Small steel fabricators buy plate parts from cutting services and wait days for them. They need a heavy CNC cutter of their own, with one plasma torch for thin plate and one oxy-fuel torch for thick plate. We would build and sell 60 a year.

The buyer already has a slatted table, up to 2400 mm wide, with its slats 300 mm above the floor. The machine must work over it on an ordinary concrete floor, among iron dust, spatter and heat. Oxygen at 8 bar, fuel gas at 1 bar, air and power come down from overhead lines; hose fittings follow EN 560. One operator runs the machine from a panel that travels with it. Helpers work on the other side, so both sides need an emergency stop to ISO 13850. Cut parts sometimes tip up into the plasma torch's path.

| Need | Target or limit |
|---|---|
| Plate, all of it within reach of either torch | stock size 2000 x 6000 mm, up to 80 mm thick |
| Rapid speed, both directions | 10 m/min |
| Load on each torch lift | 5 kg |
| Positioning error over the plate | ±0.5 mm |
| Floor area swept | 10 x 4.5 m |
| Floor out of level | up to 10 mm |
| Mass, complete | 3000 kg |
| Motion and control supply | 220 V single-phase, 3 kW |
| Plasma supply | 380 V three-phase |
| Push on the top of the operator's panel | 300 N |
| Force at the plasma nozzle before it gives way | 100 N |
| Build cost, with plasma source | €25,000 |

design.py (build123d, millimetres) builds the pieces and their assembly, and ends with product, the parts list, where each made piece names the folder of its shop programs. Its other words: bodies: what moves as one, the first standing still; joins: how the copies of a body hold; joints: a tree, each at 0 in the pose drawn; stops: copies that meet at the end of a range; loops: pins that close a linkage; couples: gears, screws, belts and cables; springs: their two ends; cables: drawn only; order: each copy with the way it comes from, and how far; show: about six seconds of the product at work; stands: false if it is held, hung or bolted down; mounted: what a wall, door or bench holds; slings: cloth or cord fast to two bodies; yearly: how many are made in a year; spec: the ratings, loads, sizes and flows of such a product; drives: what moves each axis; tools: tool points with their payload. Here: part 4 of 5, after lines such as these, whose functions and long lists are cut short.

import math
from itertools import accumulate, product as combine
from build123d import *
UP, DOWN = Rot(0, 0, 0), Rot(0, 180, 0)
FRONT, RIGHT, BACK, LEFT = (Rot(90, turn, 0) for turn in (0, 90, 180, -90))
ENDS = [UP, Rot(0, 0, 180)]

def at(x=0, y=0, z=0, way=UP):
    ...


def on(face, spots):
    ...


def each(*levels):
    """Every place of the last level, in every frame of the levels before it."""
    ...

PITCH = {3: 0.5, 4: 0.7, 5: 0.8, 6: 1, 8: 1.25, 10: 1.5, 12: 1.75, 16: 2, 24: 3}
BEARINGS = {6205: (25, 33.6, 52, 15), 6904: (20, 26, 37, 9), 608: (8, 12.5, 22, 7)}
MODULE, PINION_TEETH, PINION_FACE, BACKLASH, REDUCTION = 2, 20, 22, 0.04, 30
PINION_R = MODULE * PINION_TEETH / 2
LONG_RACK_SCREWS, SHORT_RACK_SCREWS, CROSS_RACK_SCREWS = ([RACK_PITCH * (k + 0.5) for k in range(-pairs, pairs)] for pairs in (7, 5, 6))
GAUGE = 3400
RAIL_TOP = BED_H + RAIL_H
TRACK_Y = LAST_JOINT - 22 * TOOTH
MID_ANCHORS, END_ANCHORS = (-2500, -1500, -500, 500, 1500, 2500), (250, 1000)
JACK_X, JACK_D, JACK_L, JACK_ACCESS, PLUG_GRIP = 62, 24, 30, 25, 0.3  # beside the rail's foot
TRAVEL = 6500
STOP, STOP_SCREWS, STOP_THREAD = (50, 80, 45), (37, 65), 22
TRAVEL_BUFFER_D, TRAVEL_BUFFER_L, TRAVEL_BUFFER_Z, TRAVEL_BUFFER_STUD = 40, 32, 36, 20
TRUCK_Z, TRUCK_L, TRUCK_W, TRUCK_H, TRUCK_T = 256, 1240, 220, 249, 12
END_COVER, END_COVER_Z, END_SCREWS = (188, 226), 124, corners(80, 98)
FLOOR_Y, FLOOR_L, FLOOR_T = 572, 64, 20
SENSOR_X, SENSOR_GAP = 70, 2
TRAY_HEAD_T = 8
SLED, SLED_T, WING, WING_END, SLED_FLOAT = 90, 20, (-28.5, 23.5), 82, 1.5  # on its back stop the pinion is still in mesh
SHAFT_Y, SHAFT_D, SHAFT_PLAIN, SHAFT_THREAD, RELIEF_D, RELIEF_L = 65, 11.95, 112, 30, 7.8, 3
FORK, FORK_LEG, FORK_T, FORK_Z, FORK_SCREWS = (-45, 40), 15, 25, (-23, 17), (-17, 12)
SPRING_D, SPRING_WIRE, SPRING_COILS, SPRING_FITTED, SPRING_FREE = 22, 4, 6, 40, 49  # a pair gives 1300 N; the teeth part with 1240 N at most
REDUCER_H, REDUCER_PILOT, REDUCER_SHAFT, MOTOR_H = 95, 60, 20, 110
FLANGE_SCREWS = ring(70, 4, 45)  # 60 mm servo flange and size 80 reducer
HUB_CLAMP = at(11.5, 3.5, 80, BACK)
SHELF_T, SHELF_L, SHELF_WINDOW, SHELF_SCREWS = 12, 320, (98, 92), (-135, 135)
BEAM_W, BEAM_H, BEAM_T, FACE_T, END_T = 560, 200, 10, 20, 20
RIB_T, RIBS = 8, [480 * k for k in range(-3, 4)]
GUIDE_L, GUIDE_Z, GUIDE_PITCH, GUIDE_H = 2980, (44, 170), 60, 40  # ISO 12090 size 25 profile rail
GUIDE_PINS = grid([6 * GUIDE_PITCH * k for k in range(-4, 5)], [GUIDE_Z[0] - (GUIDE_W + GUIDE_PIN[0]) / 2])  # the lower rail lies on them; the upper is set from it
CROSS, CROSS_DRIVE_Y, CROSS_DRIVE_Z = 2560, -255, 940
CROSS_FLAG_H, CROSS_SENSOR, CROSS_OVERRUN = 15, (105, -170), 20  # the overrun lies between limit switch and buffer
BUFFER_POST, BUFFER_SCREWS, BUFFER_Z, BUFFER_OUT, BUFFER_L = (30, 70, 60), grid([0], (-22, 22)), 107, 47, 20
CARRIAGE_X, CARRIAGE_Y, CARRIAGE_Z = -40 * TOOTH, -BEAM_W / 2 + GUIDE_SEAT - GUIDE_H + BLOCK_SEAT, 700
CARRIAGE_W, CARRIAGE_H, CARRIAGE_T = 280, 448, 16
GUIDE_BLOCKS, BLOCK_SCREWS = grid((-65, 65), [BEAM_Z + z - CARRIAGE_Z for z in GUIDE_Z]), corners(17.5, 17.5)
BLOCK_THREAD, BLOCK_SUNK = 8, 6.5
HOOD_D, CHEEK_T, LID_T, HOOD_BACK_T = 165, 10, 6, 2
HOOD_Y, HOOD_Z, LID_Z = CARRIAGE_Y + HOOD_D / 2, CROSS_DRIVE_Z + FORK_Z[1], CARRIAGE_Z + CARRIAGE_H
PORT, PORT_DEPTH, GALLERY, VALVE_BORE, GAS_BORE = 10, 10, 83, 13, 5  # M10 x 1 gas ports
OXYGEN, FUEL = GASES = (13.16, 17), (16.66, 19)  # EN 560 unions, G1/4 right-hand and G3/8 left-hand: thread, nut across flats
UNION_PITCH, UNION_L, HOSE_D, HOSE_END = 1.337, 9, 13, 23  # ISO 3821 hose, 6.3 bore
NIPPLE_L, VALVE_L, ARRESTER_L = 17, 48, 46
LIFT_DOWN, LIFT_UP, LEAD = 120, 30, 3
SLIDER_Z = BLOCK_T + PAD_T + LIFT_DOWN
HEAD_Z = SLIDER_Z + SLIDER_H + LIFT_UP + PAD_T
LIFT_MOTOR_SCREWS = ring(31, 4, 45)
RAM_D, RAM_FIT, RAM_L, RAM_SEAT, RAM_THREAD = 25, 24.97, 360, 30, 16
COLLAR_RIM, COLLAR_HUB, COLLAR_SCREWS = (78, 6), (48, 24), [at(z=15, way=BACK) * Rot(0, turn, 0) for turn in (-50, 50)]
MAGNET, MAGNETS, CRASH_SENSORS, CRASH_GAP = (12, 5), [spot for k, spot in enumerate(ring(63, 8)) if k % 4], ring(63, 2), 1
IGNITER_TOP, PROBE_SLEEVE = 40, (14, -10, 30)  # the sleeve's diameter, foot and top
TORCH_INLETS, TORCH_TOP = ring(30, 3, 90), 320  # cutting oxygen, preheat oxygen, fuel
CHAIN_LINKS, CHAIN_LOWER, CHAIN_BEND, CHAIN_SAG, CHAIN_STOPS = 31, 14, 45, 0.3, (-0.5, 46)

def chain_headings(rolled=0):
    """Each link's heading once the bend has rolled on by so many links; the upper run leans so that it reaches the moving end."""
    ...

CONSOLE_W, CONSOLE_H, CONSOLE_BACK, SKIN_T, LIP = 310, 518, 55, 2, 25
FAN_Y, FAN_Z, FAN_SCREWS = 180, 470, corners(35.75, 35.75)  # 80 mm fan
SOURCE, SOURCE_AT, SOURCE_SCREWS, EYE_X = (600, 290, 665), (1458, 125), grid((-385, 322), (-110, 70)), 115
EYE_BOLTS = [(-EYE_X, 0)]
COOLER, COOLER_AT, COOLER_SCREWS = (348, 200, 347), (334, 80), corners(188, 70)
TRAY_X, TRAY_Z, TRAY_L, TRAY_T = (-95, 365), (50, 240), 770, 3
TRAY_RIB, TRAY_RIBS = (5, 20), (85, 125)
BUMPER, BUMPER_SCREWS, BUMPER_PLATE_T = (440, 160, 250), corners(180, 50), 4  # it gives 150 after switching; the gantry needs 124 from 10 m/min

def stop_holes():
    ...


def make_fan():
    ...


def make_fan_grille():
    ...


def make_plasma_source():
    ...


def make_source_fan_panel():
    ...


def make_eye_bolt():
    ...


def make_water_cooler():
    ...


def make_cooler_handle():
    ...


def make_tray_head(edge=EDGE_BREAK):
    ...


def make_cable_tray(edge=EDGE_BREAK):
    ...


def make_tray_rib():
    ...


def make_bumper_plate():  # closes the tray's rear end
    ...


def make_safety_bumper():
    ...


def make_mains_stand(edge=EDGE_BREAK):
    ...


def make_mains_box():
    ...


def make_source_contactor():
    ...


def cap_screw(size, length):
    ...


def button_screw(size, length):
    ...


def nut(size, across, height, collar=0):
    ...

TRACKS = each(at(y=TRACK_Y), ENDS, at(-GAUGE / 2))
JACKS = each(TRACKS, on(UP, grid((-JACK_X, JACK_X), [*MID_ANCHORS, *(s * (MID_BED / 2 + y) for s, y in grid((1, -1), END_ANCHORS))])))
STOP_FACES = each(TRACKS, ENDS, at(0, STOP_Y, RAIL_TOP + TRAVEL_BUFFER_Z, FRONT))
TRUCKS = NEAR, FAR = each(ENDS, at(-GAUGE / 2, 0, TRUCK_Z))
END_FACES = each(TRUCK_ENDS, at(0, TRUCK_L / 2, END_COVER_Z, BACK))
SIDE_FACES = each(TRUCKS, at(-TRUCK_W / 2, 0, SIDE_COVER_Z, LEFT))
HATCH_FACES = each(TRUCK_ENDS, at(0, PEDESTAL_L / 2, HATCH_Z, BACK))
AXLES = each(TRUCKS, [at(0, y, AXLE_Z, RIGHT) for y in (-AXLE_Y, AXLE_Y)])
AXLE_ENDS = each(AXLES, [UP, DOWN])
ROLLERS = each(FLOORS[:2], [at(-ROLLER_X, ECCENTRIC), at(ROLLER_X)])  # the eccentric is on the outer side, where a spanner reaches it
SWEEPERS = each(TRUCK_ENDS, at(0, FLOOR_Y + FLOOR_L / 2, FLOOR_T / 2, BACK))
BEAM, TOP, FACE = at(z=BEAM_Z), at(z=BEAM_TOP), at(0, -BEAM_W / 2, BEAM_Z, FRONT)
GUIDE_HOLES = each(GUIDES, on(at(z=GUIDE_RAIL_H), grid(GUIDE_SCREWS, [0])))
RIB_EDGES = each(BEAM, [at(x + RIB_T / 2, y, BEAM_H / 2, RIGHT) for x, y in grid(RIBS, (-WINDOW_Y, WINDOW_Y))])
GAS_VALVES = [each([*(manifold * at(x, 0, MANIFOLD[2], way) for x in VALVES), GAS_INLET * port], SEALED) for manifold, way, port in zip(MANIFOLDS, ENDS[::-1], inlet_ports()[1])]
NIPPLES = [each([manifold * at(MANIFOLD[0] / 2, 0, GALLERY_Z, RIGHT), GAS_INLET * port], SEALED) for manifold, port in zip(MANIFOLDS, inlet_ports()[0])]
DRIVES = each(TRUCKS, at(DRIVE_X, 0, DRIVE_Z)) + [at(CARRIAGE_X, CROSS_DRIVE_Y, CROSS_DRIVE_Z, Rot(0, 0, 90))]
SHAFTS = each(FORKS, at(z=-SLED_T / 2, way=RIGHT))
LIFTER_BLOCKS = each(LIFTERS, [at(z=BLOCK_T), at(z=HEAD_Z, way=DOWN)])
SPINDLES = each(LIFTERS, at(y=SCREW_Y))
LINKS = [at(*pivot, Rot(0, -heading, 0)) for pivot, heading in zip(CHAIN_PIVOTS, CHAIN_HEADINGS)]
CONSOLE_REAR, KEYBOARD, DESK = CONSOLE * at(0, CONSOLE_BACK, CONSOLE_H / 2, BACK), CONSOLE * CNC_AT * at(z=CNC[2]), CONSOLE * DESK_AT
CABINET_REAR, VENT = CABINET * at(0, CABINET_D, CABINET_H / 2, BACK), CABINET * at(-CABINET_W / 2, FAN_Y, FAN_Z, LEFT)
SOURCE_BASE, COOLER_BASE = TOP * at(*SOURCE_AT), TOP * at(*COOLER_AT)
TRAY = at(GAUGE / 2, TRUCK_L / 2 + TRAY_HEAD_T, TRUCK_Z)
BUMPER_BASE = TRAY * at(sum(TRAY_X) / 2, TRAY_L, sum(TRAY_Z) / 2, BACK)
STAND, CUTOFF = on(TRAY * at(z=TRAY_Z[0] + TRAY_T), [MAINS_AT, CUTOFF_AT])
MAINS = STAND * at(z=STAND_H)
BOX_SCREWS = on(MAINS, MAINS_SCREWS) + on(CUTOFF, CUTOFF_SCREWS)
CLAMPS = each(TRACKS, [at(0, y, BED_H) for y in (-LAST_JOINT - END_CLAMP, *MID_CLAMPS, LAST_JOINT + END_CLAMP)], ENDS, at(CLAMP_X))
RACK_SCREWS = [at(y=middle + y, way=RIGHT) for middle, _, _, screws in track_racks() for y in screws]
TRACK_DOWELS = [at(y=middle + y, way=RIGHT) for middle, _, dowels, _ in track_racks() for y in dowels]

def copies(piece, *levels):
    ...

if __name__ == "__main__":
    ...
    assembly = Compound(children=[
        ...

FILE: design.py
        VENT * at(z=-SKIN_T, way=DOWN) * make_fan(),  # Fan-1
        VENT * make_fan_grille(),  # Fan grille-1
        *copies(button_screw(4, 40), VENT, on(at(z=6), FAN_SCREWS)),  # Fan screw
        *copies(nut(4, 7, 3.2, 1.8), VENT, on(at(z=-SKIN_T - 25, way=DOWN), FAN_SCREWS)),  # Fan nut

        SOURCE_BASE * make_plasma_source(),  # Plasma source-1
        SOURCE_BASE * make_source_fan_panel(),  # Source end panel-1
        *copies(make_eye_bolt(), SOURCE_BASE, on(at(z=SOURCE[2]), EYE_BOLTS)),  # Eye bolt
        *copies(cap_screw(8, 20), SOURCE_BASE, on(at(z=5), SOURCE_SCREWS)),  # Source screw
        COOLER_BASE * make_water_cooler(),  # Water cooler-1
        COOLER_BASE * at(80, -60, COOLER[2]) * make_cooler_handle(),  # Cooler handle-1
        *copies(cap_screw(6, 16), COOLER_BASE, on(at(z=3), COOLER_SCREWS)),  # Cooler screw
        TRAY * FRONT * make_tray_head(),  # Tray head-1
        TRAY * make_cable_tray(),  # Cable tray-1
        *copies(make_tray_rib(), TRAY, [at(x + s * TRAY_RIB[0] / 2, TRAY_L / 2, z) for x, s in zip(TRAY_X, (-1, 1)) for z in TRAY_RIBS]),  # Tray rib
        STAND * make_mains_stand(),  # Mains stand-1
        BUMPER_BASE * make_bumper_plate(),  # Bumper plate-1
        BUMPER_BASE * at(z=BUMPER_PLATE_T) * make_safety_bumper(),  # Safety bumper-1
        *copies(cap_screw(6, 16), on(BUMPER_BASE, BUMPER_SCREWS), DOWN),  # Bumper screw
        *copies(cap_screw(6, 20), END_FACES[3], on(at(z=TRAY_HEAD_T), END_SCREWS)),  # Tray screw
        MAINS * make_mains_box(),  # Mains box-1
        CUTOFF * make_source_contactor(),  # Source contactor-1
        *copies(cap_screw(4, 12), BOX_SCREWS, at(z=3)),  # Mains box screw
        *copies(nut(4, 7, 3.2, 1.8), BOX_SCREWS, at(z=-TRAY_T, way=DOWN)),  # Mains box nut
    ])


def n(piece, count=1, group=0):
    """The names of a piece's copies: the first `count` of them, or a later group of that size."""
    return [f"{piece}-{count * group + k + 1}" for k in range(count)]


def one(piece, index=0):
    return f"{piece}-{index + 1}"


def kit(counts, group=0):
    return [name for piece, count in counts.items() for name in n(piece, count, group)]


def point(place, *spot):
    return [round(v, 3) for v in (place * at(*spot)).position]


def axis(place):
    return [round(v, 6) for v in Plane(place).z_dir]


def made(material, finish, *names):
    return {name: {"folder": name.lower().replace(" ", "_"), "material": material, "finish": finish} for name in names}


def standard(size, *names):
    return {name: {"bought": size} for name in names}


def unit(title, finish, grams, threads=(), material="steel"):
    return {"bought": title, "finish": finish, "material": material, "grams": grams, "threads": list(threads)}


def threads(places, size, depth, male=False, pitch=None):
    return [{"male": male, "d": size, "pitch": pitch or PITCH[size], "from": point(p), "to": point(p, 0, 0, -depth)} for p in each(places)]


def union(places, gas, male=False):
    return threads(places, gas[0], UNION_L, male, UNION_PITCH)


def put(names, way=UP, travel=40):
    """Copies that come in along the z axis of `way`."""
    return {"put": [names] if isinstance(names, str) else names, "from": axis(way), "travel": travel}


def led_in(names, *moves):
    return {"put": names, "path": list(moves)}


def singly(names, ways, travel=40):
    return [put(name, way, travel) for name, way in zip(names, ways)]


def aside(name, first, steps, way=UP, travel=100):
    return [{"group": name, "steps": [{"put": [first] if isinstance(first, str) else first}, *steps]}, put("@" + name, way, travel)]


def joined(how, firsts, seconds):
    """Joins each of the firsts to its share of the seconds."""
    return [[name, seconds[k * len(seconds) // len(firsts)], how] for k, name in enumerate(firsts)]


BLUE, PALE, BLACK, GREY = "#1a55ee paint", "#d5e2d3 paint", "#17181c paint", "#85877d paint"
S235, S355, DC01, C45, ALLOY = "mild steel S235", "structural steel S355", "steel DC01", "steel C45", "aluminium 6061-T6"
SERVO = "AC servo motor 60 mm, 220 V 400 W, 1.27 N m, 3000 rpm, with 17-bit encoder"
REDUCER = "planetary reducer size 80, 30:1, 110 N m, radial load 4 kN"
LIFT_MOTOR, LEAD_SCREW = "DC gear motor 24 V 20 W, 6:1, 500 rpm", "lead screw Tr12x3 with turned ends and bronze flange nut"
CNC_UNIT = "CNC cutting controller 24 V 30 W with 10.4 inch screen and keys"
SOURCE_UNIT = "IGBT plasma source 200 A, 380 V three-phase, with coolant flow interlock and a CNC port with isolated 50:1 arc voltage divider"
COOLER_UNIT = "torch water cooler 220 V 260 W"
STOP_UNIT = "enclosed emergency stop button, latching, two normally closed contacts, 24 V 3 A, cable entry at the back"
WHEEL_BEARING, NOSE_BEARING, SPINDLE_BEARING = (f"sealed ball bearing {number}-2RS" for number in BEARINGS)
SIDE_ROLLER = "sealed yoke track roller bearing NATV12-PP, 12 x 32 x 15, static rating 19 kN"
GAS_NAMES, UNIONS = ("Oxygen", "Fuel"), ("G1/4 right-hand", "G3/8 left-hand")
PLASMA_TORCH = "water-cooled plasma machine torch 200 A, barrel 32"

PIECES = {
    **made(S235, GREY, "Middle bed", "End bed", "Splice strap"),
    **made(S235, "blackened steel", "Fishplate", "Rail clamp", "End stop", "Track flag", "Cross flag", "Buffer post", "Sled", "Shaft fork", "Sweeper strip",
           "Buffer shim", "Pinion guard"),
    **made(S235, BLUE, "Outer side", "Inner side", "Truck end", "Partition", "Console deck", "Inlet deck", "Deck plate", "Beam seat", "Drive shelf",
           "Roller floor", "End cover", "Side cover", "Hatch cover", "Axle cap", "Tray head", "Cable tray", "Tray rib", "Mains stand",
           "Bumper plate"),
    **made(S355, BLUE, "Beam face", "Beam back", "Beam bottom", "Beam top", "Beam rib", "Beam end", "Beam foot"),
    **made(S235, BLACK, "Carriage plate", "Carriage shelf", "Carriage cheek", "Carriage lid", "Post flange", "Console post", "Console floor"),
    **made(DC01, BLACK, "Carriage back"),
    **made(DC01, PALE, "Console skin", "Left console side", "Right console side", "Console back", "Cabinet shell", "Cabinet floor", "Cabinet roof",
           "Cabinet back", "Panel angle"),
    **made("galvanised steel DX51D", "zinc steel", "Mounting panel"),
    **made("stainless steel 304", "stainless steel", "Desk plate"),
    **made(C45, "blackened steel", "Wheel", "Axle", "Wheel spacer", "Bearing spacer", "Roller bush", "Eccentric bush", "Sled shaft", "Spring seat", "Coupling",
           "Pinion nose"),
    **made("stainless steel 303", "stainless steel", "Ram"),
    **made("alloy steel 42CrMo4", "blackened steel", "Travel pinion", "Cross pinion"),
    **made("phosphor bronze", "bronze", "Fork bush", "Ram bush"),
    **made("phenolic laminate", "brown plastic", "Probe sleeve"),
    **made("spring steel", "blackened steel", "Mesh spring"),
    **made("rubber NBR", "black rubber", "Sweeper", "Lift pad", "Cable grommet"),
    **made("brass C360", "brass", "Manifold", "Gas inlet"),
    **made(ALLOY, "aluminium", "Lifter plate", "Lifter block", "Motor plate", "Slider", "Igniter bracket"),
    **made(ALLOY, "#bfb060 anodised aluminium", "Torch holder", "Torch arm", "Breakaway arm", "Spatter shield"),
    **made(C45, "#bfb060 zinc steel", "Torch collar"),
    **made("FR4", "green plastic", "Relay board"),
    "Plasma lifter cover": {"folder": "lifter_cover", "material": DC01, "finish": "#a3b2ae paint"},
    "Flame lifter cover": {"folder": "lifter_cover", "material": DC01, "finish": BLACK},
    **standard("ISO4017 M10x25", "Fish bolt"), **standard("ISO4017 M12x65", "Stop bolt"), **standard("ISO7089 M12", "Clamp washer"),
    **standard("ISO4017 M12x40", "Clamp bolt"), **standard("ISO4017 M16x40", "Beam bolt"),
    **standard("ISO4762 M3x8", "Board screw"), **standard("ISO4762 M3x16", "Lift motor screw"),
    **standard("ISO4762 M4x12", "Drive screw", "Junction screw", "Flange screw", "Hub screw", "Mains box screw", "Stop box screw"),
    **standard("ISO4762 M5x16", "Servo screw"), **standard("ISO4762 M5x30", "Gas block screw"), **standard("ISO4762 M5x45", "Inlet screw"),
    **standard("ISO10642 M5x10", "Chain screw"), **standard("ISO4762 M6x16", "Cooler screw", "Earth screw", "Guide block screw", "Bumper screw"),
    **standard("ISO4762 M6x20", "Reducer screw", "Tray screw", "Nose screw"), **standard("ISO4762 M6x25", "Rack screw", "Guide screw", "Cross rack screw", "Pinch screw"),
    **standard("ISO4762 M6x45", "Arm screw"), **standard("ISO4762 M8x20", "Cabinet screw", "Source screw", "Post screw"),
    **standard("ISO4762 M8x25", "Fork screw"), **standard("ISO4762 M8x40", "Ram screw"), **standard("ISO4762 M8x70", "Buffer post screw"),
    **standard("ISO4762 M12x80", "Roller bolt"), **standard("ISO2338 12x32", "Beam dowel"), **standard("ISO2338 8x32", "Rack dowel"), **standard("ISO2338 6x16", "Datum pin", "Arm dowel"),
    **standard("ISO2338 8x24", "Track dowel"), **standard("ISO2338 20x40", "Pinion pin"), **standard("ISO2338 3x16", "Ram pin"), **standard("MAGNET 12x5", "Breakaway magnet"), **standard("ISO10642 M6x35", "Guard screw"),
    **standard("ISO7380 M4x6", "Row screw"), **standard("ISO7380 M4x10", "Lifter cover screw"), **standard("ISO7380 M4x40", "Fan screw"),
    **standard("ISO7380 M5x12", "Carriage back screw", "Console back screw", "Cabinet back screw", "Panel screw", "CNC screw"),
    **standard("ISO7380 M5x16", "Console floor screw", "Axle cap screw", "Lid screw"),
    **standard("ISO7380 M6x12", "End cover screw", "Side cover screw", "Hatch screw"), **standard("ISO7380 M6x20", "Sweeper screw", "Shelf screw"),
    **standard("ISO10642 M5x20", "Lifter screw", "Lifter frame screw"), **standard("ISO10642 M6x25", "Cross flag screw"), **standard("ISO10642 M6x70", "Track flag screw"),
    **standard("ISO4026 M4x6", "Coupling set screw", "Shield set screw"), **standard("ISO4026 M5x8", "Bracket set screw"),
    **standard("ISO4026 M6x6", "Pinion set screw"), **standard("ISO4026 M6x8", "Collar set screw", "Sled set screw"),
    **standard("ISO7040 M10", "Spring nut"), **standard("ISO7040 M12", "Roller nut"), **standard("ISO4032 M6", "Earth nut"), **standard("ISO4035 M6x0.75", "Toggle nut"),
    **standard("ISO10511 M4", "Fan nut", "Mains box nut"), **standard("ISO4035 M12x1", "Limit switch nut"), **standard("ISO4035 M8x1", "Lift switch nut", "Crash switch nut"),
    **standard("CLINCH M5", "Console nut", "Cabinet nut"), **standard("STANDOFF M3x12", "Standoff"), **standard("STUD M6x16", "Earth stud"),
    "Spindle bearing inner": unit(SPINDLE_BEARING, "steel", 4), "Spindle bearing outer": unit(SPINDLE_BEARING, "steel", 8),
    "Wheel bearing inner": unit(WHEEL_BEARING, "steel", 40), "Wheel bearing outer": unit(WHEEL_BEARING, "steel", 90),
    "Nose bearing inner": unit(NOSE_BEARING, "steel", 13), "Nose bearing outer": unit(NOSE_BEARING, "steel", 24),
    "Side roller inner": unit(SIDE_ROLLER, "steel", 28), "Side roller outer": unit(SIDE_ROLLER, "steel", 46),
    "Levelling screw": unit("hollow levelling screw M24 x 30, bore 13.5", "zinc steel", 70, threads(at(z=JACK_L), JACK_D, JACK_L, True)),
    "Bed plug": unit("rubber blanking plug for a 25 mm hole", "#85877d rubber", 4, material="rubber NBR"),
    "Travel buffer": unit("rubber crane buffer 40 x 32 with M8 stud, 50 J, 10 kN", "black rubber", 80, threads(UP, 8, TRAVEL_BUFFER_STUD, True), "rubber"),
    "Long rail": unit("machined and drilled gantry rail 24 kg/m x 1797", "blackened steel", 43100),
    "Short rail": unit("machined and drilled gantry rail 24 kg/m x 1301", "blackened steel", 31200, threads(stop_holes(), 12, STOP_THREAD)),
    "Track rack": unit("gear rack module 2, 24 x 24, teeth induction hardened, matched run of five lengths, 7992", "blackened steel", 32900, threads(RACK_SCREWS, 6, 15)),
    "Cross rack": unit("gear rack module 2, 24 x 24, teeth induction hardened, matched run of two lengths, 2890", "blackened steel", 11800),
    "Guide rail": unit("profile guide rail HGR25, size 25 x 2980, hole pitch 60", "steel", 9600),
    "Guide cap": unit("flush aluminium dust cap 11 x 2.5 for a counterbore", "aluminium", 0.6, material="aluminium"),
    "Guide block": unit("linear guide ball block HGH25CA", "steel", 510, threads(on(at(z=GUIDE_H), BLOCK_SCREWS), 6, BLOCK_THREAD)),
    "Cross buffer": unit("rubber buffer 25 x 20 with M6 stud", "black rubber", 20, threads(UP, 6, 15, True), "rubber"),
    "Key": unit("parallel key DIN 6885 B 6x6x28", "steel", 8),
    "Reducer case": unit(REDUCER, "aluminium", 1700, threads(on(DOWN, FLANGE_SCREWS), 6, 11) + threads(on(at(z=REDUCER_H), FLANGE_SCREWS), 5, 11)),
    "Reducer output": unit(REDUCER, "steel", 750), "Reducer input": unit(REDUCER, "steel", 180, threads(HUB_CLAMP * at(z=-4.25), 4, 10)),
    "Servo stator": unit(SERVO, BLACK, 900), "Servo rotor": unit(SERVO, "steel", 370),
    "Limit switch": unit("inductive proximity sensor M12, 24 V, range 4 mm", "chrome", 45, threads(DOWN, 12, 80, True, 1)),
    "Lift switch": unit("inductive proximity sensor M8, 24 V, range 6 mm on all metals", "chrome", 12, threads(DOWN, 8, 30, True, 1)),
    "Crash switch": unit("inductive proximity sensor M8, 24 V, range 1.5 mm", "chrome", 12, threads(DOWN, 8, 30, True, 1)),
    "Junction box": unit("junction box with 25 terminals and an isolating relay for ohmic touch-off", "grey plastic", 180, material="PC"),
    "Height detector": unit("capacitive height detector head 24 V, coaxial input, 0 to 10 V output", "aluminium", 220, material="aluminium"),
    **{name: unit("self-supporting drag chain 36 x 100 with three dividers, pitch 62, R75", "black plastic", 75, material="PA6-GF30") for name in ("Chain link", "Fixed chain end", "Moving chain end")},
    **{f"{place} grommet": unit(f"rubber grommet strip {depth} x 2, cut to length", "black rubber", grams, material="rubber NBR")
       for place, depth, grams in (("End", END_T, 17), ("Top", BEAM_T, 10), ("Lid", LID_T, 2), ("Slot", CARRIAGE_T, 5), ("Rib", RIB_T, 11), ("Deck", TRUCK_T, 2), ("Face", FACE_T, 3))},
    "Roller washer": unit("heavy washer DIN 7349, 13 x 30 x 6", "zinc steel", 27),
    "Sealing ring": unit("copper sealing ring DIN 7603 A 10 x 14 x 1", "copper", 0.6, material="copper"),
    "Cable clamp": unit("strain relief cable clamp, clip-in, eight ways", "black plastic", 25, material="PA6"),
    "Guide rod": unit("hardened and ground shaft 12 h6 x 247", "chrome", 220), "Ball bush": unit("linear ball bearing LM12LUU", "steel", 80),
    "Shield grommet": unit("silicone grommet, bore 3, for a 5 hole in a 4 wall", "black rubber", 0.2, material="silicone rubber"),
    "Ram bellows": unit("sewn round bellows of spatter-proof glass cloth, 36 x 54, 60 to 250 long, with clamp cuffs", "black fabric", 40, material="fabric"),
    "Lead screw": unit(LEAD_SCREW, "steel", 200), "Lead nut": unit(LEAD_SCREW, "bronze", 45, material="bronze"),
    "Lift motor": unit(LIFT_MOTOR, "zinc steel", 300, threads(on(DOWN, LIFT_MOTOR_SCREWS), 3, 8)), "Lift motor shaft": unit(LIFT_MOTOR, "steel", 10),
    "Plasma torch": unit(PLASMA_TORCH, "#4b5866 plastic", 800, material="phenolic laminate"), "Plasma nozzle": unit(PLASMA_TORCH, "copper", 70, material="copper"),
    "Flame torch": unit("oxy-fuel machine torch, barrel 32, three valves, nozzle for 6 to 100 mm", "brass", 1400,
                        union(on(at(z=TORCH_TOP), TORCH_INLETS[:2]), OXYGEN, True) + union(at(*TORCH_INLETS[2], TORCH_TOP), FUEL, True), "brass"),
    "Igniter": unit("pilot burner with spark electrode and ignition coil 24 V 10 W, G3/8 left-hand", "brass", 250, union(at(z=IGNITER_TOP), FUEL, True), "brass"),
    "Height probe": unit("capacitive height sensor ring on its stem", "stainless steel", 110),
    "CNC unit": unit(CNC_UNIT, BLACK, 3800), "CNC screen": unit(CNC_UNIT, "#7d98a3 plastic", 250, material="glass"),
    **{name: unit(CNC_UNIT, finish, 10, material="PC") for name, finish in {
        "Number keys": "white plastic", "Jog keys": "white plastic", "Gas keys": "#b5e2f0 plastic", "Function keys": "dark grey plastic",
        "Start key": "#2fbf45 plastic", "Halt key": "#d8305a plastic", "Return key": "#cfd23a plastic"}.items()},
    "Selector": unit("selector switch 22 mm, 24 V 3 A", "black plastic", 45, threads(UP, 22, 14, True, 1), "PA6"),
    "Reset switch": unit("selector switch 22 mm with spring return, 24 V 3 A", "black plastic", 45, threads(UP, 22, 14, True, 1), "PA6"),
    "Stop button": unit("emergency stop button 22 mm, latching, two normally closed contacts, 24 V 3 A", "#e0284f plastic", 60, threads(UP, 22, 14, True, 1), "PA6"),
    "Switch ring": unit("ring nut M22x1", "black plastic", 3, threads(DOWN, 22, 6, False, 1), "PA6"),
    "Toggle": unit("toggle switch (on)-off-(on), 24 V 3 A", "chrome", 6, threads(DOWN, 6, 9, True, 0.75)),
    "Servo drive": unit("AC servo drive 220 V 400 W, 2.8 A, 8.4 A peak", "dark grey plastic", 1000, material="PC"),
    "Mains filter": unit("mains filter 250 V 16 A", "zinc steel", 300),
    "Wiring duct": unit("slotted wiring duct 40 x 40 x 600", "grey plastic", 100, material="PVC"),
    "Top hat rail": unit("DIN rail 35 x 7.5 x 600", "zinc steel", 220),
    "Breaker": unit("circuit breaker 2-pole 230 V C16 with DIN rail clip", "white plastic", 220, material="PA6"),
    "Contactor": unit("contactor 18 A with mirror contact, coil 24 V, with DIN rail clip", "grey plastic", 480, material="PA6"),
    "Safety relay": unit("safety relay 24 V, two channels, monitored manual reset, four outputs 6 A, with DIN rail clip", "yellow plastic", 190, material="PA6"),
    "Fuse row": unit("fuse terminal block, eight ways, 5 x 20 fuses 0.5 to 4 A, with DIN rail clip", "grey plastic", 130, material="PA6"),
    "Source contactor": unit("enclosed contactor 380 V 80 A with mirror contact, coil 24 V 8 W, earth terminal and glands", "grey plastic", 2200, material="PC"),
    "Power supply": unit("power supply 220 V to 24 V 10 A with DIN rail clip", "aluminium", 1000, material="aluminium"),
    "Arc height controller": unit("arc-voltage height controller 24 V with touch-off input, motor output 4 A, with DIN rail clip", "black plastic", 400, material="PC"),
    "Flame height controller": unit("capacitive height controller 24 V, motor output 4 A, with DIN rail clip", "black plastic", 400, material="PC"),
    "Terminal row": unit("terminal block, three decks of 20 ways, 24 A, with DIN rail clip", "grey plastic", 180, material="PA6"),
    "Fan": unit("fan 80 mm 24 V 2 W", "black plastic", 80, material="PBT-GF30"),
    "Fan grille": unit("louvred filter grille 112 x 90", "#a9c2c0 plastic", 40, material="ABS"),
    "Plasma source": unit(SOURCE_UNIT, "#2f80f5 paint", 82000, threads(on(at(z=SOURCE[2]), EYE_BOLTS), 12, 22)),
    "Source end panel": unit(SOURCE_UNIT, BLACK, 8000),
    **{name: unit("eye bolt DIN 580 M12", "zinc steel", 170, threads(UP, 12, 20, True)) for name in ("Eye bolt", "Tow eye")},
    "Water cooler": unit(COOLER_UNIT, "#f23a30 paint", 18000), "Cooler handle": unit(COOLER_UNIT, "black plastic", 70, material="PA6"),
    "Stop box": unit(STOP_UNIT, "yellow plastic", 150, material="PC"), "Stop head": unit(STOP_UNIT, "#e0284f plastic", 40, material="PA6"),
    "Safety bumper": unit("pressure-sensitive bumper to ISO 13856-3, 440 x 160 x 250, 150 give after switching, foam force 150 N, two normally closed contacts 24 V",
                          "yellow rubber", 3000, threads(on(DOWN, BUMPER_SCREWS), 6, 14), "rubber"),
    "Mains box": unit("mains inlet box 380 V 63 A and 220 V 16 A with isolator, fuses, earth terminal, 200 A work socket, air coupling, glands and emergency stop", "grey plastic", 2800, material="PC"),
}
PIECES["Sled shaft"]["threads"] = threads(at(z=SHAFT_PLAIN + SHAFT_THREAD), 10, SHAFT_THREAD - RELIEF_L, True)
PIECES["Roller floor"]["threads"] = threads(at(SENSOR_X, 0, FLOOR_T), 12, FLOOR_T, False, 1)
PIECES["Carriage shelf"]["threads"] = threads([at(s * CROSS_SENSOR[0], CROSS_SENSOR[1] - HOOD_Y, SHELF_T) for s in (-1, 1)], 12, SHELF_T, False, 1)
for name, gas, size in zip(GAS_NAMES, GASES, UNIONS):
    port = threads(UP, PORT, 8, True, 1)
    for kind, title, grams, ends in (
            ("valve", f"gas solenoid valve 24 V 8 W, normally closed, oxygen-clean, 10 bar, M10x1 to {size}", 220, port + union(at(z=VALVE_L), gas, True)),
            ("nipple", f"gas nipple EN 560, M10x1 to {size}", 25, port + union(at(z=NIPPLE_L), gas, True)),
            ("union", f"hose union EN 560 {size}, with tail and crimped hose clamp ferrule", 35, union(UP, gas)),
            ("arrester", f"flashback arrester with check valve, {size}", 90, union(UP, gas) + union(at(z=ARRESTER_L), gas, True))):
        PIECES[f"{name} {kind}"] = unit(title, "brass", grams, ends, "brass")

# What each sub-assembly holds, by piece and count
TRUCK_KIT = {"Outer side": 1, "Inner side": 1, "Truck end": 2, "Partition": 2, "Beam seat": 1, "Drive shelf": 1, "Shelf screw": 2, "Roller floor": 2, "Side cover": 1,
             "Side cover screw": 4, "Hatch cover": 2, "Hatch screw": 8, "Axle": 2, "Wheel bearing inner": 4, "Bearing spacer": 2, "Wheel spacer": 4,
             "Axle cap": 4, "Axle cap screw": 12, "Sweeper": 2, "Sweeper strip": 2, "Sweeper screw": 4, "Beam foot": 1, "Beam bolt": 4, "Beam dowel": 2}
FORK_KIT = {"Shaft fork": 2, "Fork screw": 4, "Fork bush": 4, "Mesh spring": 2}
SLED_KIT = {"Sled": 1, "Sled shaft": 2, "Sled set screw": 2, "Spring seat": 2, "Spring nut": 2, "Reducer case": 1, "Reducer screw": 4, "Servo stator": 1, "Servo screw": 4}
NOSE_KIT, GUARD_KIT = {"Pinion nose": 1, "Nose bearing outer": 1, "Nose screw": 3}, {"Pinion guard": 1, "Guard screw": 3}
CNC_KIT = dict.fromkeys(("CNC unit", "CNC screen", "Number keys", "Jog keys", "Gas keys", "Function keys", "Start key", "Halt key", "Return key"), 1)
DIN_KIT = dict.fromkeys(("Breaker", "Power supply", "Safety relay", "Arc height controller", "Flame height controller", "Terminal row", "Fuse row"), 1) | {"Contactor": 2}
GANTRY_KIT = {
    "Deck plate": 2, "End cover": 3, "End cover screw": 12, "Roller bush": 2, "Eccentric bush": 2, "Side roller inner": 4, "Roller bolt": 4, "Roller washer": 4, "Roller nut": 4,
    "Limit switch": 4, "Limit switch nut": 4, "Beam rib": len(RIBS), "Beam end": 2, "Guide rail": 2, "Datum pin": len(GUIDE_PINS), "Cross rack": 1,
    "Guide screw": len(GUIDE_HOLES), "Guide cap": len(GUIDE_HOLES),
    "Cross rack screw": 2 * len(CROSS_RACK_SCREWS), "Rack dowel": 4, "Rib grommet": len(RIB_EDGES), "Tow eye": 2, "Inlet screw": 2, "Deck grommet": 1,
    "Cross flag": 2, "Cross flag screw": 4, "Buffer post": 2, "Buffer post screw": 4, "Cross buffer": 2, "Chain screw": 2, "Cable clamp": 1, "Post screw": 4, "Console nut": 14,
    "Console back screw": 6, "Console floor screw": 4, "CNC screw": 4, "Selector": 1, "Reset switch": 1, "Switch ring": 3, "Toggle": 2, "Toggle nut": 2, "Cabinet screw": 4,
    "Panel angle": 2, "Cabinet nut": 10, "Cabinet back screw": 6, "Panel screw": 4, "Servo drive": 3, "Drive screw": 8, "Row screw": 6, "Standoff": 4,
    "Board screw": 4, "Fan screw": 4, "Eye bolt": 1, "Source screw": 4, "Cooler screw": 4, "Tray rib": 4, "Tray screw": 4, "Mains box screw": 8,
    "Mains box nut": 8, "Fan nut": 4, "Earth stud": 2, "Earth nut": 2, "End grommet": 4, "Top grommet": 2,
    "Face grommet": 1, "Stop box": 1, "Stop head": 1, "Stop box screw": 2, "Bumper plate": 1, "Safety bumper": 1, "Bumper screw": 4,
    **CNC_KIT, **DIN_KIT, **dict.fromkeys((
        "Console deck", "Inlet deck", "Beam face", "Beam back", "Beam bottom", "Beam top", "Gas inlet", "Fixed chain end", "Post flange", "Console post",
        "Console floor", "Console skin", "Left console side", "Right console side", "Console back", "Desk plate", "Stop button", "Cabinet shell",
        "Cabinet floor", "Cabinet roof", "Cabinet back", "Mounting panel", "Mains filter", "Wiring duct", "Top hat rail", "Relay board", "Earth screw",
        "Cable grommet", "Fan", "Fan grille", "Plasma source", "Source end panel", "Water cooler", "Cooler handle", "Tray head", "Cable tray", "Mains stand", "Mains box", "Source contactor"), 1)}
CARRIAGE_KIT = {
    "Moving chain end": 1, "Carriage plate": 1, "Carriage shelf": 1, "Carriage cheek": 2, "Carriage lid": 1, "Lid screw": 4, "Carriage back": 1, "Carriage back screw": 4,
    "Guide block": 4, "Guide block screw": 16, "Junction box": 1, "Height detector": 1, "Junction screw": 4, "Manifold": 2, "Gas block screw": 4,
    "Ram bush": 2, "Ram bellows": 2, "Lid grommet": 1, "Slot grommet": 1,
    "Lifter plate": 2, "Lifter screw": 8, "Lifter block": 4, "Motor plate": 2, "Lifter frame screw": 12, "Guide rod": 4, "Lift pad": 8, "Lift switch": 4, "Lift switch nut": 4,
    "Spindle bearing outer": 4, "Lift motor": 2, "Lift motor screw": 8, "Plasma lifter cover": 1, "Flame lifter cover": 1, "Lifter cover screw": 8}
SLIDER_KIT = {"Slider": 1, "Ball bush": 2, "Lead nut": 1, "Flange screw": 2, "Ram": 1, "Ram screw": 1, "Ram pin": 1,
              "Torch holder": 1, "Arm dowel": 1, "Arm screw": 2, "Pinch screw": 2}
SPINDLE_KIT = {"Lead screw": 1, "Spindle bearing inner": 2, "Coupling": 1, "Coupling set screw": 2, "Lift motor shaft": 1}


def unions(*indices):
    return [one(f"{name} union", k) for name in GAS_NAMES for k in indices]


def fittings(gas, valves, nipple_index):
    """What one gas has screwed into a block: each copy, its sealing ring and its place."""
    return [*((one(f"{GAS_NAMES[gas]} valve", k), one("Sealing ring", 3 * gas + k), GAS_VALVES[gas][k]) for k in valves),
            (one(f"{GAS_NAMES[gas]} nipple", nipple_index), one("Sealing ring", 6 + 2 * gas + nipple_index), NIPPLES[gas][nipple_index])]


MANIFOLD_FITTINGS, INLET_FITTINGS = [fittings(gas, (0, 1), 0) for gas in (0, 1)], fittings(0, [2], 1) + fittings(1, [2], 1)
TORCH_KITS = {"plasma": kit({"Breakaway arm": 1, "Breakaway magnet": len(MAGNETS), "Crash switch": 2, "Crash switch nut": 2, "Torch collar": 1,
                             "Collar set screw": 2, "Plasma torch": 1, "Plasma nozzle": 1, "Spatter shield": 1, "Shield grommet": 1, "Shield set screw": 1}),
              "flame": kit({"Torch arm": 1, "Flame torch": 1, "Oxygen arrester": 2, "Fuel arrester": 1, "Igniter bracket": 1, "Bracket set screw": 3,
                            "Igniter": 1, "Height probe": 1, "Probe sleeve": 1}) + n("Pinch screw", 2, 2) + unions(4, 5)}

TRAVEL_RANGE = [TRACK_Y - TRAVEL / 2, TRACK_Y + TRAVEL / 2]
CROSS_RANGE = [-CROSS / 2 - CARRIAGE_X, CROSS / 2 - CARRIAGE_X]
BODIES = {
    "track": [],
    "gantry": [*kit(GANTRY_KIT), *(name for t in (0, 1) for name in kit(TRUCK_KIT | FORK_KIT, t)), *unions(2, 6), *(name for fitting in INLET_FITTINGS for name in fitting[:2])],
    "carriage": [*kit(CARRIAGE_KIT), *kit(FORK_KIT | {"Limit switch": 2, "Limit switch nut": 2}, 2), *kit({"Chain screw": 2, "Cable clamp": 1}, 1),
                 *unions(0, 1, 3), *(name for fitting in sum(MANIFOLD_FITTINGS, []) for name in fitting[:2])]}
JOINTS = [
    {"name": "travel", "type": "slide", "on": "track", "moves": "gantry", "at": [-GAUGE / 2, 0, RAIL_TOP], "axis": [0, 1, 0], "range": TRAVEL_RANGE, "lifts_off": True},
    {"name": "cross", "type": "slide", "on": "gantry", "moves": "carriage", "at": point(FACE, CARRIAGE_X, BUFFER_Z, 11), "axis": [1, 0, 0], "range": CROSS_RANGE}]
STOPS = [{"joint": "travel", "at": TRAVEL_RANGE[k], "between": [one("End cover", 1 - k), one("Travel buffer", 1 - k)]} for k in (0, 1)]
STOPS += [{"joint": "cross", "at": CROSS_RANGE[k], "between": ["Carriage plate-1", one("Cross buffer", k)]} for k in (0, 1)]
COUPLES, SPRINGS = [], []


def turning(name, carrier, place, names):
    BODIES[name] = names
    JOINTS.append({"name": name, "type": "hinge", "on": carrier, "moves": name, "at": point(place), "axis": axis(place)})


RAILS_UNDER = ("Short rail-2", "Long rail-1", "Long rail-6", "Short rail-3")
for k in range(4):
    turning(f"wheel {k + 1}", "gantry", AXLES[k], kit({"Wheel": 1, "Wheel bearing outer": 2}, k))
    turning(f"roller {k + 1}", "gantry", ROLLERS[k], [one("Side roller outer", k)])
    COUPLES.append({"follows": f"wheel {k + 1}", "drive": "travel", "between": [one("Wheel", k), RAILS_UNDER[k]], "friction": True})
    COUPLES.append({"follows": f"roller {k + 1}", "drive": "travel", "between": [one("Side roller outer", k), RAILS_UNDER[k // 2]], "friction": True})

PINIONS = ("Travel pinion-1", "Travel pinion-2", "Cross pinion-1")
RACK_DRIVES = (("near", "gantry", "travel", "Track rack-1", -1), ("far", "gantry", "travel", "Track rack-2", 1), ("cross", "carriage", "cross", "Cross rack-1", 1))
for k, (name, carrier, slide, rack_copy, sense) in enumerate(RACK_DRIVES):
    sled = f"{name} sled"
    BODIES[sled] = kit(SLED_KIT, k) + (kit(NOSE_KIT, k) if slide == "travel" else kit(GUARD_KIT))
    journal = {"Pinion pin": 1, "Nose bearing inner": 1} if slide == "travel" else {}
    JOINTS.append({"name": sled, "type": "slide", "on": carrier, "moves": sled, "at": point(SHAFTS[2 * k]), "axis": axis(DRIVES[k] * LEFT), "range": [0, SLED_FLOAT]})
    turning(f"{name} pinion", sled, DRIVES[k], [PINIONS[k], *kit({"Reducer output": 1, "Key": 1, "Pinion set screw": 1} | journal, k)])
    turning(f"{name} rotor", sled, DRIVES[k] * at(z=REDUCER_H), kit({"Servo rotor": 1, "Reducer input": 1, "Hub screw": 1}, k))
    STOPS += [{"joint": sled, "at": 0, "between": [PINIONS[k], rack_copy]}, {"joint": sled, "at": SLED_FLOAT, "between": [one("Sled", k), one("Shaft fork", 2 * k)]}]
    COUPLES.append({"follows": f"{name} pinion", "drive": slide, "ratio": sense * math.degrees(1 / PINION_R), "between": [PINIONS[k], rack_copy]})
    COUPLES.append({"follows": f"{name} rotor", "drive": f"{name} pinion", "ratio": REDUCTION, "between": [one("Reducer input", k), one("Reducer output", k)], "unit": True})
    SPRINGS += [{"copy": one("Mesh spring", s), "from": [carrier, point(SHAFTS[s], 0, 0, FORK[1])], "to": [sled, point(SHAFTS[s], 0, 0, FORK[1] + SPRING_FITTED)]} for s in (2 * k, 2 * k + 1)]

for k, (name, torch) in enumerate(TORCH_KITS.items()):
    lift = f"{name} lift"
    BODIES[f"{name} slider"] = kit(SLIDER_KIT, k) + torch
    JOINTS.append({"name": lift, "type": "slide", "on": "carriage", "moves": f"{name} slider", "at": point(SPINDLES[k], 0, 0, SLIDER_Z), "axis": [0, 0, 1], "range": [-LIFT_DOWN, LIFT_UP]})
    turning(f"{name} spindle", "carriage", SPINDLES[k] * at(z=HEAD_Z), kit(SPINDLE_KIT, k))
    STOPS += [{"joint": lift, "at": end, "between": [one("Slider", k), one("Lift pad", 4 * k + pad_index)]} for end, pad_index in ((-LIFT_DOWN, 0), (LIFT_UP, 2))]
    COUPLES.append({"follows": f"{name} spindle", "drive": lift, "ratio": -360 / LEAD, "between": [one("Lead screw", k), one("Lead nut", k)], "unit": True})


def chain_bends(rolled=0):
    """The angle at each pivot, once the bend has rolled on by so many links."""
    headings = chain_headings(rolled)
    return [before - after for before, after in zip([180] + headings, headings)]


for k, bend in enumerate(chain_bends()):
    turning(f"link {k + 1}", f"link {k}" if k else "gantry", LINKS[k] * BACK, [one("Chain link", k)])
    JOINTS[-1].update(range=[CHAIN_STOPS[0] - bend if k else 0, CHAIN_STOPS[1] - bend], limp=True)

# Plates are joined by MIG fillet welds, sheet by TIG corner welds over their whole length, the panel angles by spot welds.
# Set screws, and the screws of drives, racks, guides, lifters and sweepers, go in with medium threadlocker; it isn't listed as a join
DECKS = (["Inlet deck-1", "Console deck-1"], n("Deck plate", 2))
JOINS = [
    *joined("weld", n("End bed", 4), n("Middle bed", 2)), *joined("weld", n("Splice strap", 8), n("Middle bed", 2)),
    *joined("weld", n("Splice strap", 8), [one("End bed", k) for k in (1, 0, 3, 2)]),
    *(join for wall in ("Beam face", "Beam back") for join in joined("weld", kit({"Beam rib": len(RIBS), "Beam end": 2}), n(wall))),
    *(join for t in (0, 1) for side in ("Outer side", "Inner side") for join in joined(
        "weld", DECKS[t] + kit({"Truck end": 2, "Partition": 2, "Beam seat": 1, "Drive shelf": 1, "Roller floor": 2}, t), [one(side, t)])),
    *joined("weld", kit({"Beam face": 1, "Beam back": 1, "Beam rib": len(RIBS), "Beam end": 2, "Beam foot": 2}), n("Beam bottom")),
    *joined("weld", kit({"Beam face": 1, "Beam back": 1, "Beam end": 2}), n("Beam top")),
    *joined("weld", kit({"Carriage shelf": 1, "Carriage cheek": 2}), n("Carriage plate")),
    *joined("weld", ["Post flange-1", "Console floor-1"], n("Console post")),
    *joined("weld", ["Left console side-1", "Right console side-1"], n("Console skin")),
    *joined("weld", kit({"Cabinet floor": 1, "Cabinet roof": 1, "Panel angle": 2}), n("Cabinet shell")),
    *joined("weld", kit({"Tray head": 1, "Tray rib": 4, "Mains stand": 1, "Bumper plate": 1}), n("Cable tray")),
    *joined("press", n("Wheel bearing outer", 8), n("Wheel", 4)), *joined("press", n("Fork bush", 12), n("Shaft fork", 6)),
    *joined("press", n("Beam dowel", 4), n("Beam seat", 2)),  # m6 in H7, tapped into blind holes
    *joined("glue", n("Ball bush", 4), n("Slider", 2)), *joined("glue", n("Spindle bearing outer", 4), n("Lifter block", 4)),
    *joined("press", n("Spindle bearing inner", 4), n("Lead screw", 2)),  # a push fit by hand
    *joined("glue", n("Lift pad", 8), n("Lifter block", 4)),
    *joined("glue", n("Ram bush", 2), n("Lifter block", 4)[::2]), *(join for e in (0, 1) for join in joined("glue", n("Guide rod", 4), n("Lifter block", 4)[e::2])),
    *joined("press", n("Ram pin", 2), n("Ram", 2)), *joined("press", n("Rack dowel", 4), n("Beam top")),
    *joined("press", n("Track dowel", 2 * len(TRACK_DOWELS)), n("Track rack", 2)), *joined("press", n("Guide cap", len(GUIDE_HOLES)), n("Guide rail", 2)),
    *joined("press", n("Pinion pin", 2), n("Travel pinion", 2)), *joined("press", n("Nose bearing outer", 2), n("Pinion nose", 2)),
    *joined("press", n("Nose bearing inner", 2), n("Pinion pin", 2)), *joined("press", n("Datum pin", len(GUIDE_PINS)), n("Beam face")),
    *joined("glue", n("Breakaway magnet", len(MAGNETS)), n("Breakaway arm")), *joined("magnet", n("Breakaway magnet", len(MAGNETS)), n("Torch collar")),
    ["Probe sleeve-1", "Height probe-1", "glue"],
    *joined("press", n("Bed plug", len(JACKS)), [name for t in (0, 1) for name in 2 * ([one("Middle bed", t)] * len(MID_ANCHORS) + sorted(n("End bed", 2, t) * len(END_ANCHORS)))]),
    *joined("glue", n("Rib grommet", len(RIB_EDGES)), n("Beam rib", len(RIBS))), ["Deck grommet-1", "Inlet deck-1", "glue"], ["Face grommet-1", "Beam face-1", "glue"],
    *(join for nuts in (n("Console nut", 6), n("Console nut", 10)[6:]) for join in joined("press", nuts, ["Right console side-1", "Left console side-1"])),
    *joined("press", n("Console nut", 14)[10:], n("Console skin")), *joined("press", n("Cabinet nut", 6), n("Cabinet shell")),
    *joined("press", n("Cabinet nut", 10)[6:], n("Panel angle", 2)[::-1]), *joined("press", kit({"Standoff": 4, "Earth stud": 1}), n("Mounting panel")),
    ["Earth stud-2", "Cabinet back-1", "press"], ["Cable grommet-1", "Cabinet floor-1", "glue"], ["Lid grommet-1", "Carriage lid-1", "glue"],
    ["Slot grommet-1", "Carriage plate-1", "glue"], *joined("glue", n("End grommet", 4), n("Beam end", 2)), *joined("glue", n("Top grommet", 2), n("Beam top")),
    *joined("clamp", n("Reducer input", 3), n("Servo rotor", 3)), *joined("clamp", n("Torch holder", 2), n("Ram", 2)),
    *joined("press", n("Arm dowel", 2), n("Torch holder", 2)), *(join for end in ("Ram bush", "Ram") for join in joined("clamp", n("Ram bellows", 2), n(end, 2))),
    ["Torch arm-1", "Flame torch-1", "clamp"], *joined("clamp", kit(DIN_KIT), n("Top hat rail")),
    *joined("clamp", n("Cable clamp", 2), ["Fixed chain end-1", "Moving chain end-1"]),
]


def track_steps(t):
    track, inward, outward = TRACKS[t], TRACKS[t] * RIGHT, TRACKS[t] * LEFT
    return [*singly(n("End bed", 2, t), each(track, ENDS, BACK)), *singly(n("Splice strap", 4, t), [inward, outward] * 2),
            *singly(kit({"Long rail": 3, "Short rail": 2}, t), [UP] * 5, 120), put(n("Fishplate", 4, t), inward), put(n("Fish bolt", 8, t), outward),
            *(put(n(piece, len(CLAMPS) // 2, t), UP, 50) for piece in ("Rail clamp", "Clamp washer", "Clamp bolt")),
            put(n("Levelling screw", len(JACKS) // 2, t), UP, 150), put(n("Bed plug", len(JACKS) // 2, t)),
            put(one("Track rack", t), outward), put(n("Rack screw", len(RACK_SCREWS), t), inward), put(n("Track dowel", len(TRACK_DOWELS), t), inward),
            put(n("End stop", 2, t)), put(n("Stop bolt", 4, t), UP, 70)]


def drive_steps(d):
    """A travel drive slides in through the truck's side, with the truck on its rail; the cross drive comes from below. The servo follows."""
    inward, outward, sides = DRIVES[d] * RIGHT, DRIVES[d] * LEFT, each(DRIVES[d], ENDS, BACK)
    if d < len(TRUCKS):
        way, toothed = outward, aside(f"pinion {d + 1}", PINIONS[d], [put(one("Pinion pin", d), DOWN)], DOWN, 50)
        guard = [*aside(f"nose {d + 1}", one("Pinion nose", d), [put(kit({"Nose bearing inner": 1, "Nose bearing outer": 1}, d), UP, 90)], DOWN),
                 put(n("Nose screw", 3, d), DOWN, 100)]
    else:
        way, toothed, guard = DOWN, [put(PINIONS[d], DOWN, 50)], [put("Pinion guard-1", DOWN), put(n("Guard screw", 3), DOWN)]
    reducer = aside(f"reducer {d + 1}", kit({"Reducer case": 1, "Reducer output": 1, "Reducer input": 1}, d), [
        put(one("Key", d), inward), *toothed, put(one("Pinion set screw", d), outward)])
    forks = [step for f in (2 * d, 2 * d + 1) for step in aside(f"fork {f + 1}", one("Shaft fork", f), singly(n("Fork bush", 2, f), [outward, inward]))]
    return [*aside(f"drive {d + 1}", one("Sled", d), [
        *reducer, put(n("Reducer screw", 4, d), DOWN, 100), *forks, put(n("Sled shaft", 2, d), outward, 150), *singly(n("Sled set screw", 2, d), sides),
        *(put(n(piece, 2, d), inward, 70) for piece in ("Mesh spring", "Spring seat", "Spring nut")), *guard], way, 480), put(n("Fork screw", 4, d), UP, 420),
        put(kit({"Servo stator": 1, "Servo rotor": 1}, d), UP, 350), put(n("Servo screw", 4, d), UP, 320), put(one("Hub screw", d), sides[0])]

def wheel_steps(w):
    ends = AXLE_ENDS[2 * w:2 * w + 2]
    bearings = [put(kit({"Wheel bearing inner": 1, "Wheel bearing outer": 1}, 2 * w + e), ends[e]) for e in (0, 1)]
    return [*aside(f"wheel {w + 1}", one("Wheel", w), [bearings[0], put(one("Bearing spacer", w), ends[1], 50), bearings[1]], DOWN),
            put(n("Wheel spacer", 2, w), DOWN, 70), put(one("Axle", w), ends[0], 230), *singly(n("Axle cap", 2, w), ends),
            *(put(n("Axle cap screw", 3, 2 * w + e), ends[e]) for e in (0, 1))]


def cover_steps(cover, screw, faces, indices):
    return [step for k in indices for step in (put(one(cover, k), faces[k]), put(n(screw, 4, k), faces[k]))]


def gas_block_steps(name, gas_block, screwed_in):
    return aside(name, gas_block, [put(copy, place, 20) for fitting, seal, place in screwed_in for copy in (seal, fitting)])


def truck_steps(t):
    outward, pair = TRUCKS[t] * LEFT, (2 * t, 2 * t + 1)
    steps = [put(kit({"Truck end": 2, "Partition": 2, "Drive shelf": 1, "Roller floor": 2}, t), outward), put(one("Outer side", t), outward),
             put(n("Shelf screw", 2, t), TRUCKS[t] * RIGHT), put(DECKS[t]), put(one("Beam seat", t)), *wheel_steps(pair[0]), *wheel_steps(pair[1])]
    if t == 0:
        steps += [put(kit({"Roller bush": 2, "Eccentric bush": 2}), DOWN), put(kit({"Side roller inner": 4, "Side roller outer": 4}), DOWN),
                  put(n("Roller bolt", 4), DOWN, 75),
                  *(led_in(n(piece, 2, e), [0, 0, 50], [0, y, 0]) for piece in ("Roller washer", "Roller nut") for e, y in enumerate((-90, 90))),
                  put("Deck grommet-1"), *gas_block_steps("gas inlet", "Gas inlet-1", INLET_FITTINGS), put(n("Inlet screw", 2), UP, 50), put(unions(2), LEFT), put(unions(6))]
    steps += [put(n("Limit switch", 2, t), DOWN), put(n("Limit switch nut", 2, t), DOWN, 60)]
    steps += [put(names, SWEEPERS[e]) for e in pair for names in (one("Sweeper", e), one("Sweeper strip", e), n("Sweeper screw", 2, e))]
    steps += cover_steps("Hatch cover", "Hatch screw", HATCH_FACES, pair) + cover_steps("End cover", "End cover screw", END_FACES, pair[:2 - t])
    return aside(f"truck {t + 1}", one("Inner side", t), steps) + drive_steps(t) + cover_steps("Side cover", "Side cover screw", SIDE_FACES, [t])


def lifter_steps(k):
    def end_block(e, way):
        b = 2 * k + e
        return aside(f"lifter block {b + 1}", one("Lifter block", b), [
            put(kit({"Spindle bearing inner": 1, "Spindle bearing outer": 1}, b), LIFTER_BLOCKS[b]), put(n("Lift pad", 2, b), LIFTER_BLOCKS[b]),
            put(one("Lift switch", b), way), put(one("Lift switch nut", b), way)], way, RAM_L)

    motor = aside(f"lift motor {k + 1}", one("Motor plate", k), [put(kit({"Lift motor": 1, "Lift motor shaft": 1}, k)), put(n("Lift motor screw", 4, k), DOWN)])
    return [*aside(f"lifter {k + 1}", one("Slider", k), [
        put(n("Ball bush", 2, k), UP, 70), put(kit({"Lead screw": 1, "Lead nut": 1}, k), UP, 220), put(n("Flange screw", 2, k)),
        *aside(f"ram {k + 1}", one("Ram", k), [put(one("Ram pin", k))], DOWN, 50),
        put(one("Ram screw", k), UP, 50), put(n("Guide rod", 2, k), UP, 220), *end_block(0, DOWN), *end_block(1, UP),
        put(one("Ram bush", k), DOWN, 260), put(one("Coupling", k)), *motor,
        put(one("Lifter plate", k), BACK), put(n("Lifter frame screw", 6, k), BACK), put(n("Coupling set screw", 2, k), FRONT)], FRONT),
        put(n("Lifter screw", 4, k), FRONT, 110)]


def holder_steps(k, arm_steps):
    return [*aside(f"holder {k + 1}", one("Torch holder", k), [put(one("Arm dowel", k), FRONT), *arm_steps, put(n("Arm screw", 2, k), BACK, 100)], DOWN),
            put(n("Pinch screw", 2, k), LEFT)]


def console_side_steps(side, k, way):
    return aside(f"{side.lower()} side", f"{side} console side-1", [put(n("Console nut", 3, k), FRONT, 20), put(n("Console nut", 2, 3 + k), UP, 20)], way)


ORDER = [
    {"put": n("Middle bed", 2)}, *track_steps(0), *track_steps(1), put(n("Track flag", 4)), put(n("Track flag screw", 8), UP, 80),
    *singly(n("Buffer shim", 3), STOP_FACES), *singly(n("Travel buffer", 4), STOP_FACES),
    *truck_steps(0), *truck_steps(1),
    *aside("beam", "Beam bottom-1", [
        put(n("Beam rib", len(RIBS))), put("Beam face-1", FRONT), put("Beam back-1", BACK), put("Beam top-1"), *singly(n("Beam end", 2), [RIGHT, LEFT]),
        put(n("Beam foot", 2), DOWN), put(n("Datum pin", len(GUIDE_PINS)), FRONT), put(n("Guide rail", 2), FRONT), *(put(n(piece, len(GUIDE_HOLES)), FRONT) for piece in ("Guide screw", "Guide cap")),
        put("Cross rack-1"), put(n("Cross rack screw", 2 * len(CROSS_RACK_SCREWS))), put(n("Rack dowel", 4)), put(n("Cross flag", 2)), put(n("Cross flag screw", 4)),
        put(n("End grommet", 2), RIGHT), put(n("End grommet", 2, 1), LEFT), put(n("Top grommet", 2)),
        put(n("Rib grommet", len(RIB_EDGES)), RIGHT), put(n("Tow eye", 2), BACK)]),
    put(kit({"Beam bolt": 8, "Beam dowel": 4}), UP, 50), put(n("Guide block", 4), LEFT, GUIDE_L / 2),
    *aside("carriage", "Carriage plate-1", [
        put("Carriage shelf-1", BACK), put(n("Carriage cheek", 2), BACK, 180), *drive_steps(2),
        put(["Junction box-1", "Height detector-1"], UP, 200), put(n("Junction screw", 4))], FRONT, 200),
    put(n("Guide block screw", 16), FRONT), put(n("Buffer post", 2), FRONT), put(n("Buffer post screw", 4), FRONT, 80), *singly(n("Cross buffer", 2), [RIGHT, LEFT]),
    put(n("Limit switch", 2, 2), UP, 250), put(n("Limit switch nut", 2, 2), UP, 200),
    put("Carriage lid-1"), put(n("Lid screw", 4)), put("Carriage back-1", BACK), put(n("Carriage back screw", 4), BACK),
    put("Lid grommet-1"), put("Slot grommet-1", FRONT),
    *(step for k in (0, 1) for step in gas_block_steps(f"manifold {k + 1}", one("Manifold", k), MANIFOLD_FITTINGS[k])),
    put(n("Gas block screw", 4), UP, 80), put(unions(0, 1)), put(unions(3), BACK),
    *lifter_steps(0), *lifter_steps(1), put(["Plasma lifter cover-1", "Flame lifter cover-1"], FRONT, 100), put(n("Lifter cover screw", 8), FRONT),
    put(n("Ram bellows", 2), DOWN, 200), *holder_steps(1, [put("Torch arm-1", FRONT)]), put("Flame torch-1", UP, 200), put(n("Pinch screw", 2, 2), LEFT),
    *holder_steps(0, aside("breakaway", "Breakaway arm-1", [
        put(n("Breakaway magnet", len(MAGNETS))), put(n("Crash switch", 2), DOWN), put(n("Crash switch nut", 2), DOWN)], FRONT)),
    *aside("plasma torch", ["Plasma torch-1", "Plasma nozzle-1"], [put("Torch collar-1", DOWN, 180), *singly(n("Collar set screw", 2), COLLAR_SCREWS)], UP, 160),
    *aside("shield", "Spatter shield-1", [put("Shield grommet-1", DOWN)], DOWN, 120), put("Shield set screw-1", FRONT),
    put(kit({"Oxygen arrester": 2, "Fuel arrester": 1})), put("Igniter bracket-1", DOWN, 110), put("Igniter-1", DOWN, 180),
    *aside("probe", "Height probe-1", [put("Probe sleeve-1", UP, 50)], DOWN), put(n("Bracket set screw", 3), FRONT), put(unions(4, 5)),
    put(["Fixed chain end-1", "Moving chain end-1"], BACK, 100), put(n("Chain screw", 4), UP, 60),
    *({"put": [link], "in_place": "opened"} for link in n("Chain link", len(LINKS))), put(n("Cable clamp", 2), UP, 50),
    *aside("post", "Console post-1", [put("Post flange-1", DOWN), put("Console floor-1")]), put(n("Post screw", 4), UP, 30),
    *aside("console", "Console skin-1", [
        put(n("Console nut", 14)[10:], KEYBOARD * DOWN, 20), *console_side_steps("Right", 0, RIGHT), *console_side_steps("Left", 1, LEFT),
        put("Desk plate-1", DESK), put(n("Toggle", 2), DESK * DOWN, 25), put(n("Toggle nut", 2), DESK),
        put(kit({"Selector": 1, "Reset switch": 1, "Stop button": 1}), DESK, 50), put(n("Switch ring", 3), DESK * DOWN, 45),
        put(kit(CNC_KIT), KEYBOARD, 70), put(n("CNC screw", 4), KEYBOARD), put("Console back-1", BACK), put(n("Console back screw", 6), BACK)]),
    put(n("Console floor screw", 4), DOWN),
    *aside("cabinet", "Cabinet shell-1", [
        put(n("Cabinet nut", 6), FRONT, 20),
        *(step for k in (0, 1) for step in aside(f"panel angle {k + 1}", one("Panel angle", k), [put(n("Cabinet nut", 2, 4 - k), FRONT)], UP, 500)),
        put("Cabinet floor-1", DOWN), put("Cabinet roof-1"), led_in(["Fan-1"], [60, 0, 0], [0, 0, -40], [0, 150, 0]),
        put("Fan grille-1", LEFT), put(n("Fan screw", 4), LEFT, 45), put(n("Fan nut", 4), RIGHT), put("Cable grommet-1")]),
    put(kit({"Cabinet screw": 4, "Earth screw": 1})),
    *aside("switchgear", "Mounting panel-1", [
        put(kit({"Standoff": 4, "Earth stud": 1}), FRONT),
        put(kit({"Servo drive": 3, "Mains filter": 1, "Wiring duct": 1, "Top hat rail": 1, "Relay board": 1, "Earth nut": 1}), BACK),
        put(kit({"Drive screw": 8, "Row screw": 6, "Board screw": 4}), BACK, 60), put(kit(DIN_KIT), BACK)], BACK, 260),
    put(n("Panel screw", 4), BACK, 250),
    *aside("back", "Cabinet back-1", [put("Earth stud-2", BACK), put("Earth nut-2", FRONT)], BACK), put(n("Cabinet back screw", 6), BACK),
    *aside("tray", "Cable tray-1", [*singly(n("Tray rib", 4), [LEFT, LEFT, RIGHT, RIGHT]), put("Mains stand-1", UP, 200), put("Tray head-1", FRONT), put("Bumper plate-1", BACK)], BACK),
    put(n("Tray screw", 4), BACK), put("Safety bumper-1", BACK), put(n("Bumper screw", 4), FRONT), put(["Mains box-1", "Source contactor-1"], UP, 200), put(n("Mains box screw", 8)), put(n("Mains box nut", 8), DOWN, 20),
    put(["Plasma source-1", "Source end panel-1"]), put(kit({"Source screw": 4, "Eye bolt": 1})),
    put(["Water cooler-1", "Cooler handle-1"]), put(n("Cooler screw", 4)),
    put("Face grommet-1", FRONT), put(["Stop box-1", "Stop head-1"], FRONT), put(n("Stop box screw", 2), FRONT),
]


def run(body, d, *points):
    """Stations along straight runs on one body, with each corner rounded."""
    points = [Vector(*p) for p in points]
    stations = []
    for k, (a, b) in enumerate(zip(points, points[1:])):
        first, last = k == 0, k == len(points) - 2
        way = (b - a).normalized()
        corner = way * min(4 * d, (b - a).length * (0.9 if first or last else 0.48))
        stations += [(body, a if first else a + corner, way), (body, b if last else b - corner, way)]
    return stations


def cable(d, colour, *stretches):
    through = [[body, [round(v, 1) for v in spot], [round(v, 3) for v in Vector(*way).normalized()]] for stretch in stretches for body, spot, way in stretch]
    CABLES.append({"d": d, "finish": f"{colour} rubber", "through": through})


def fixed(d, colour, *points, body="gantry"):
    cable(d, colour, run(body, d, *points))
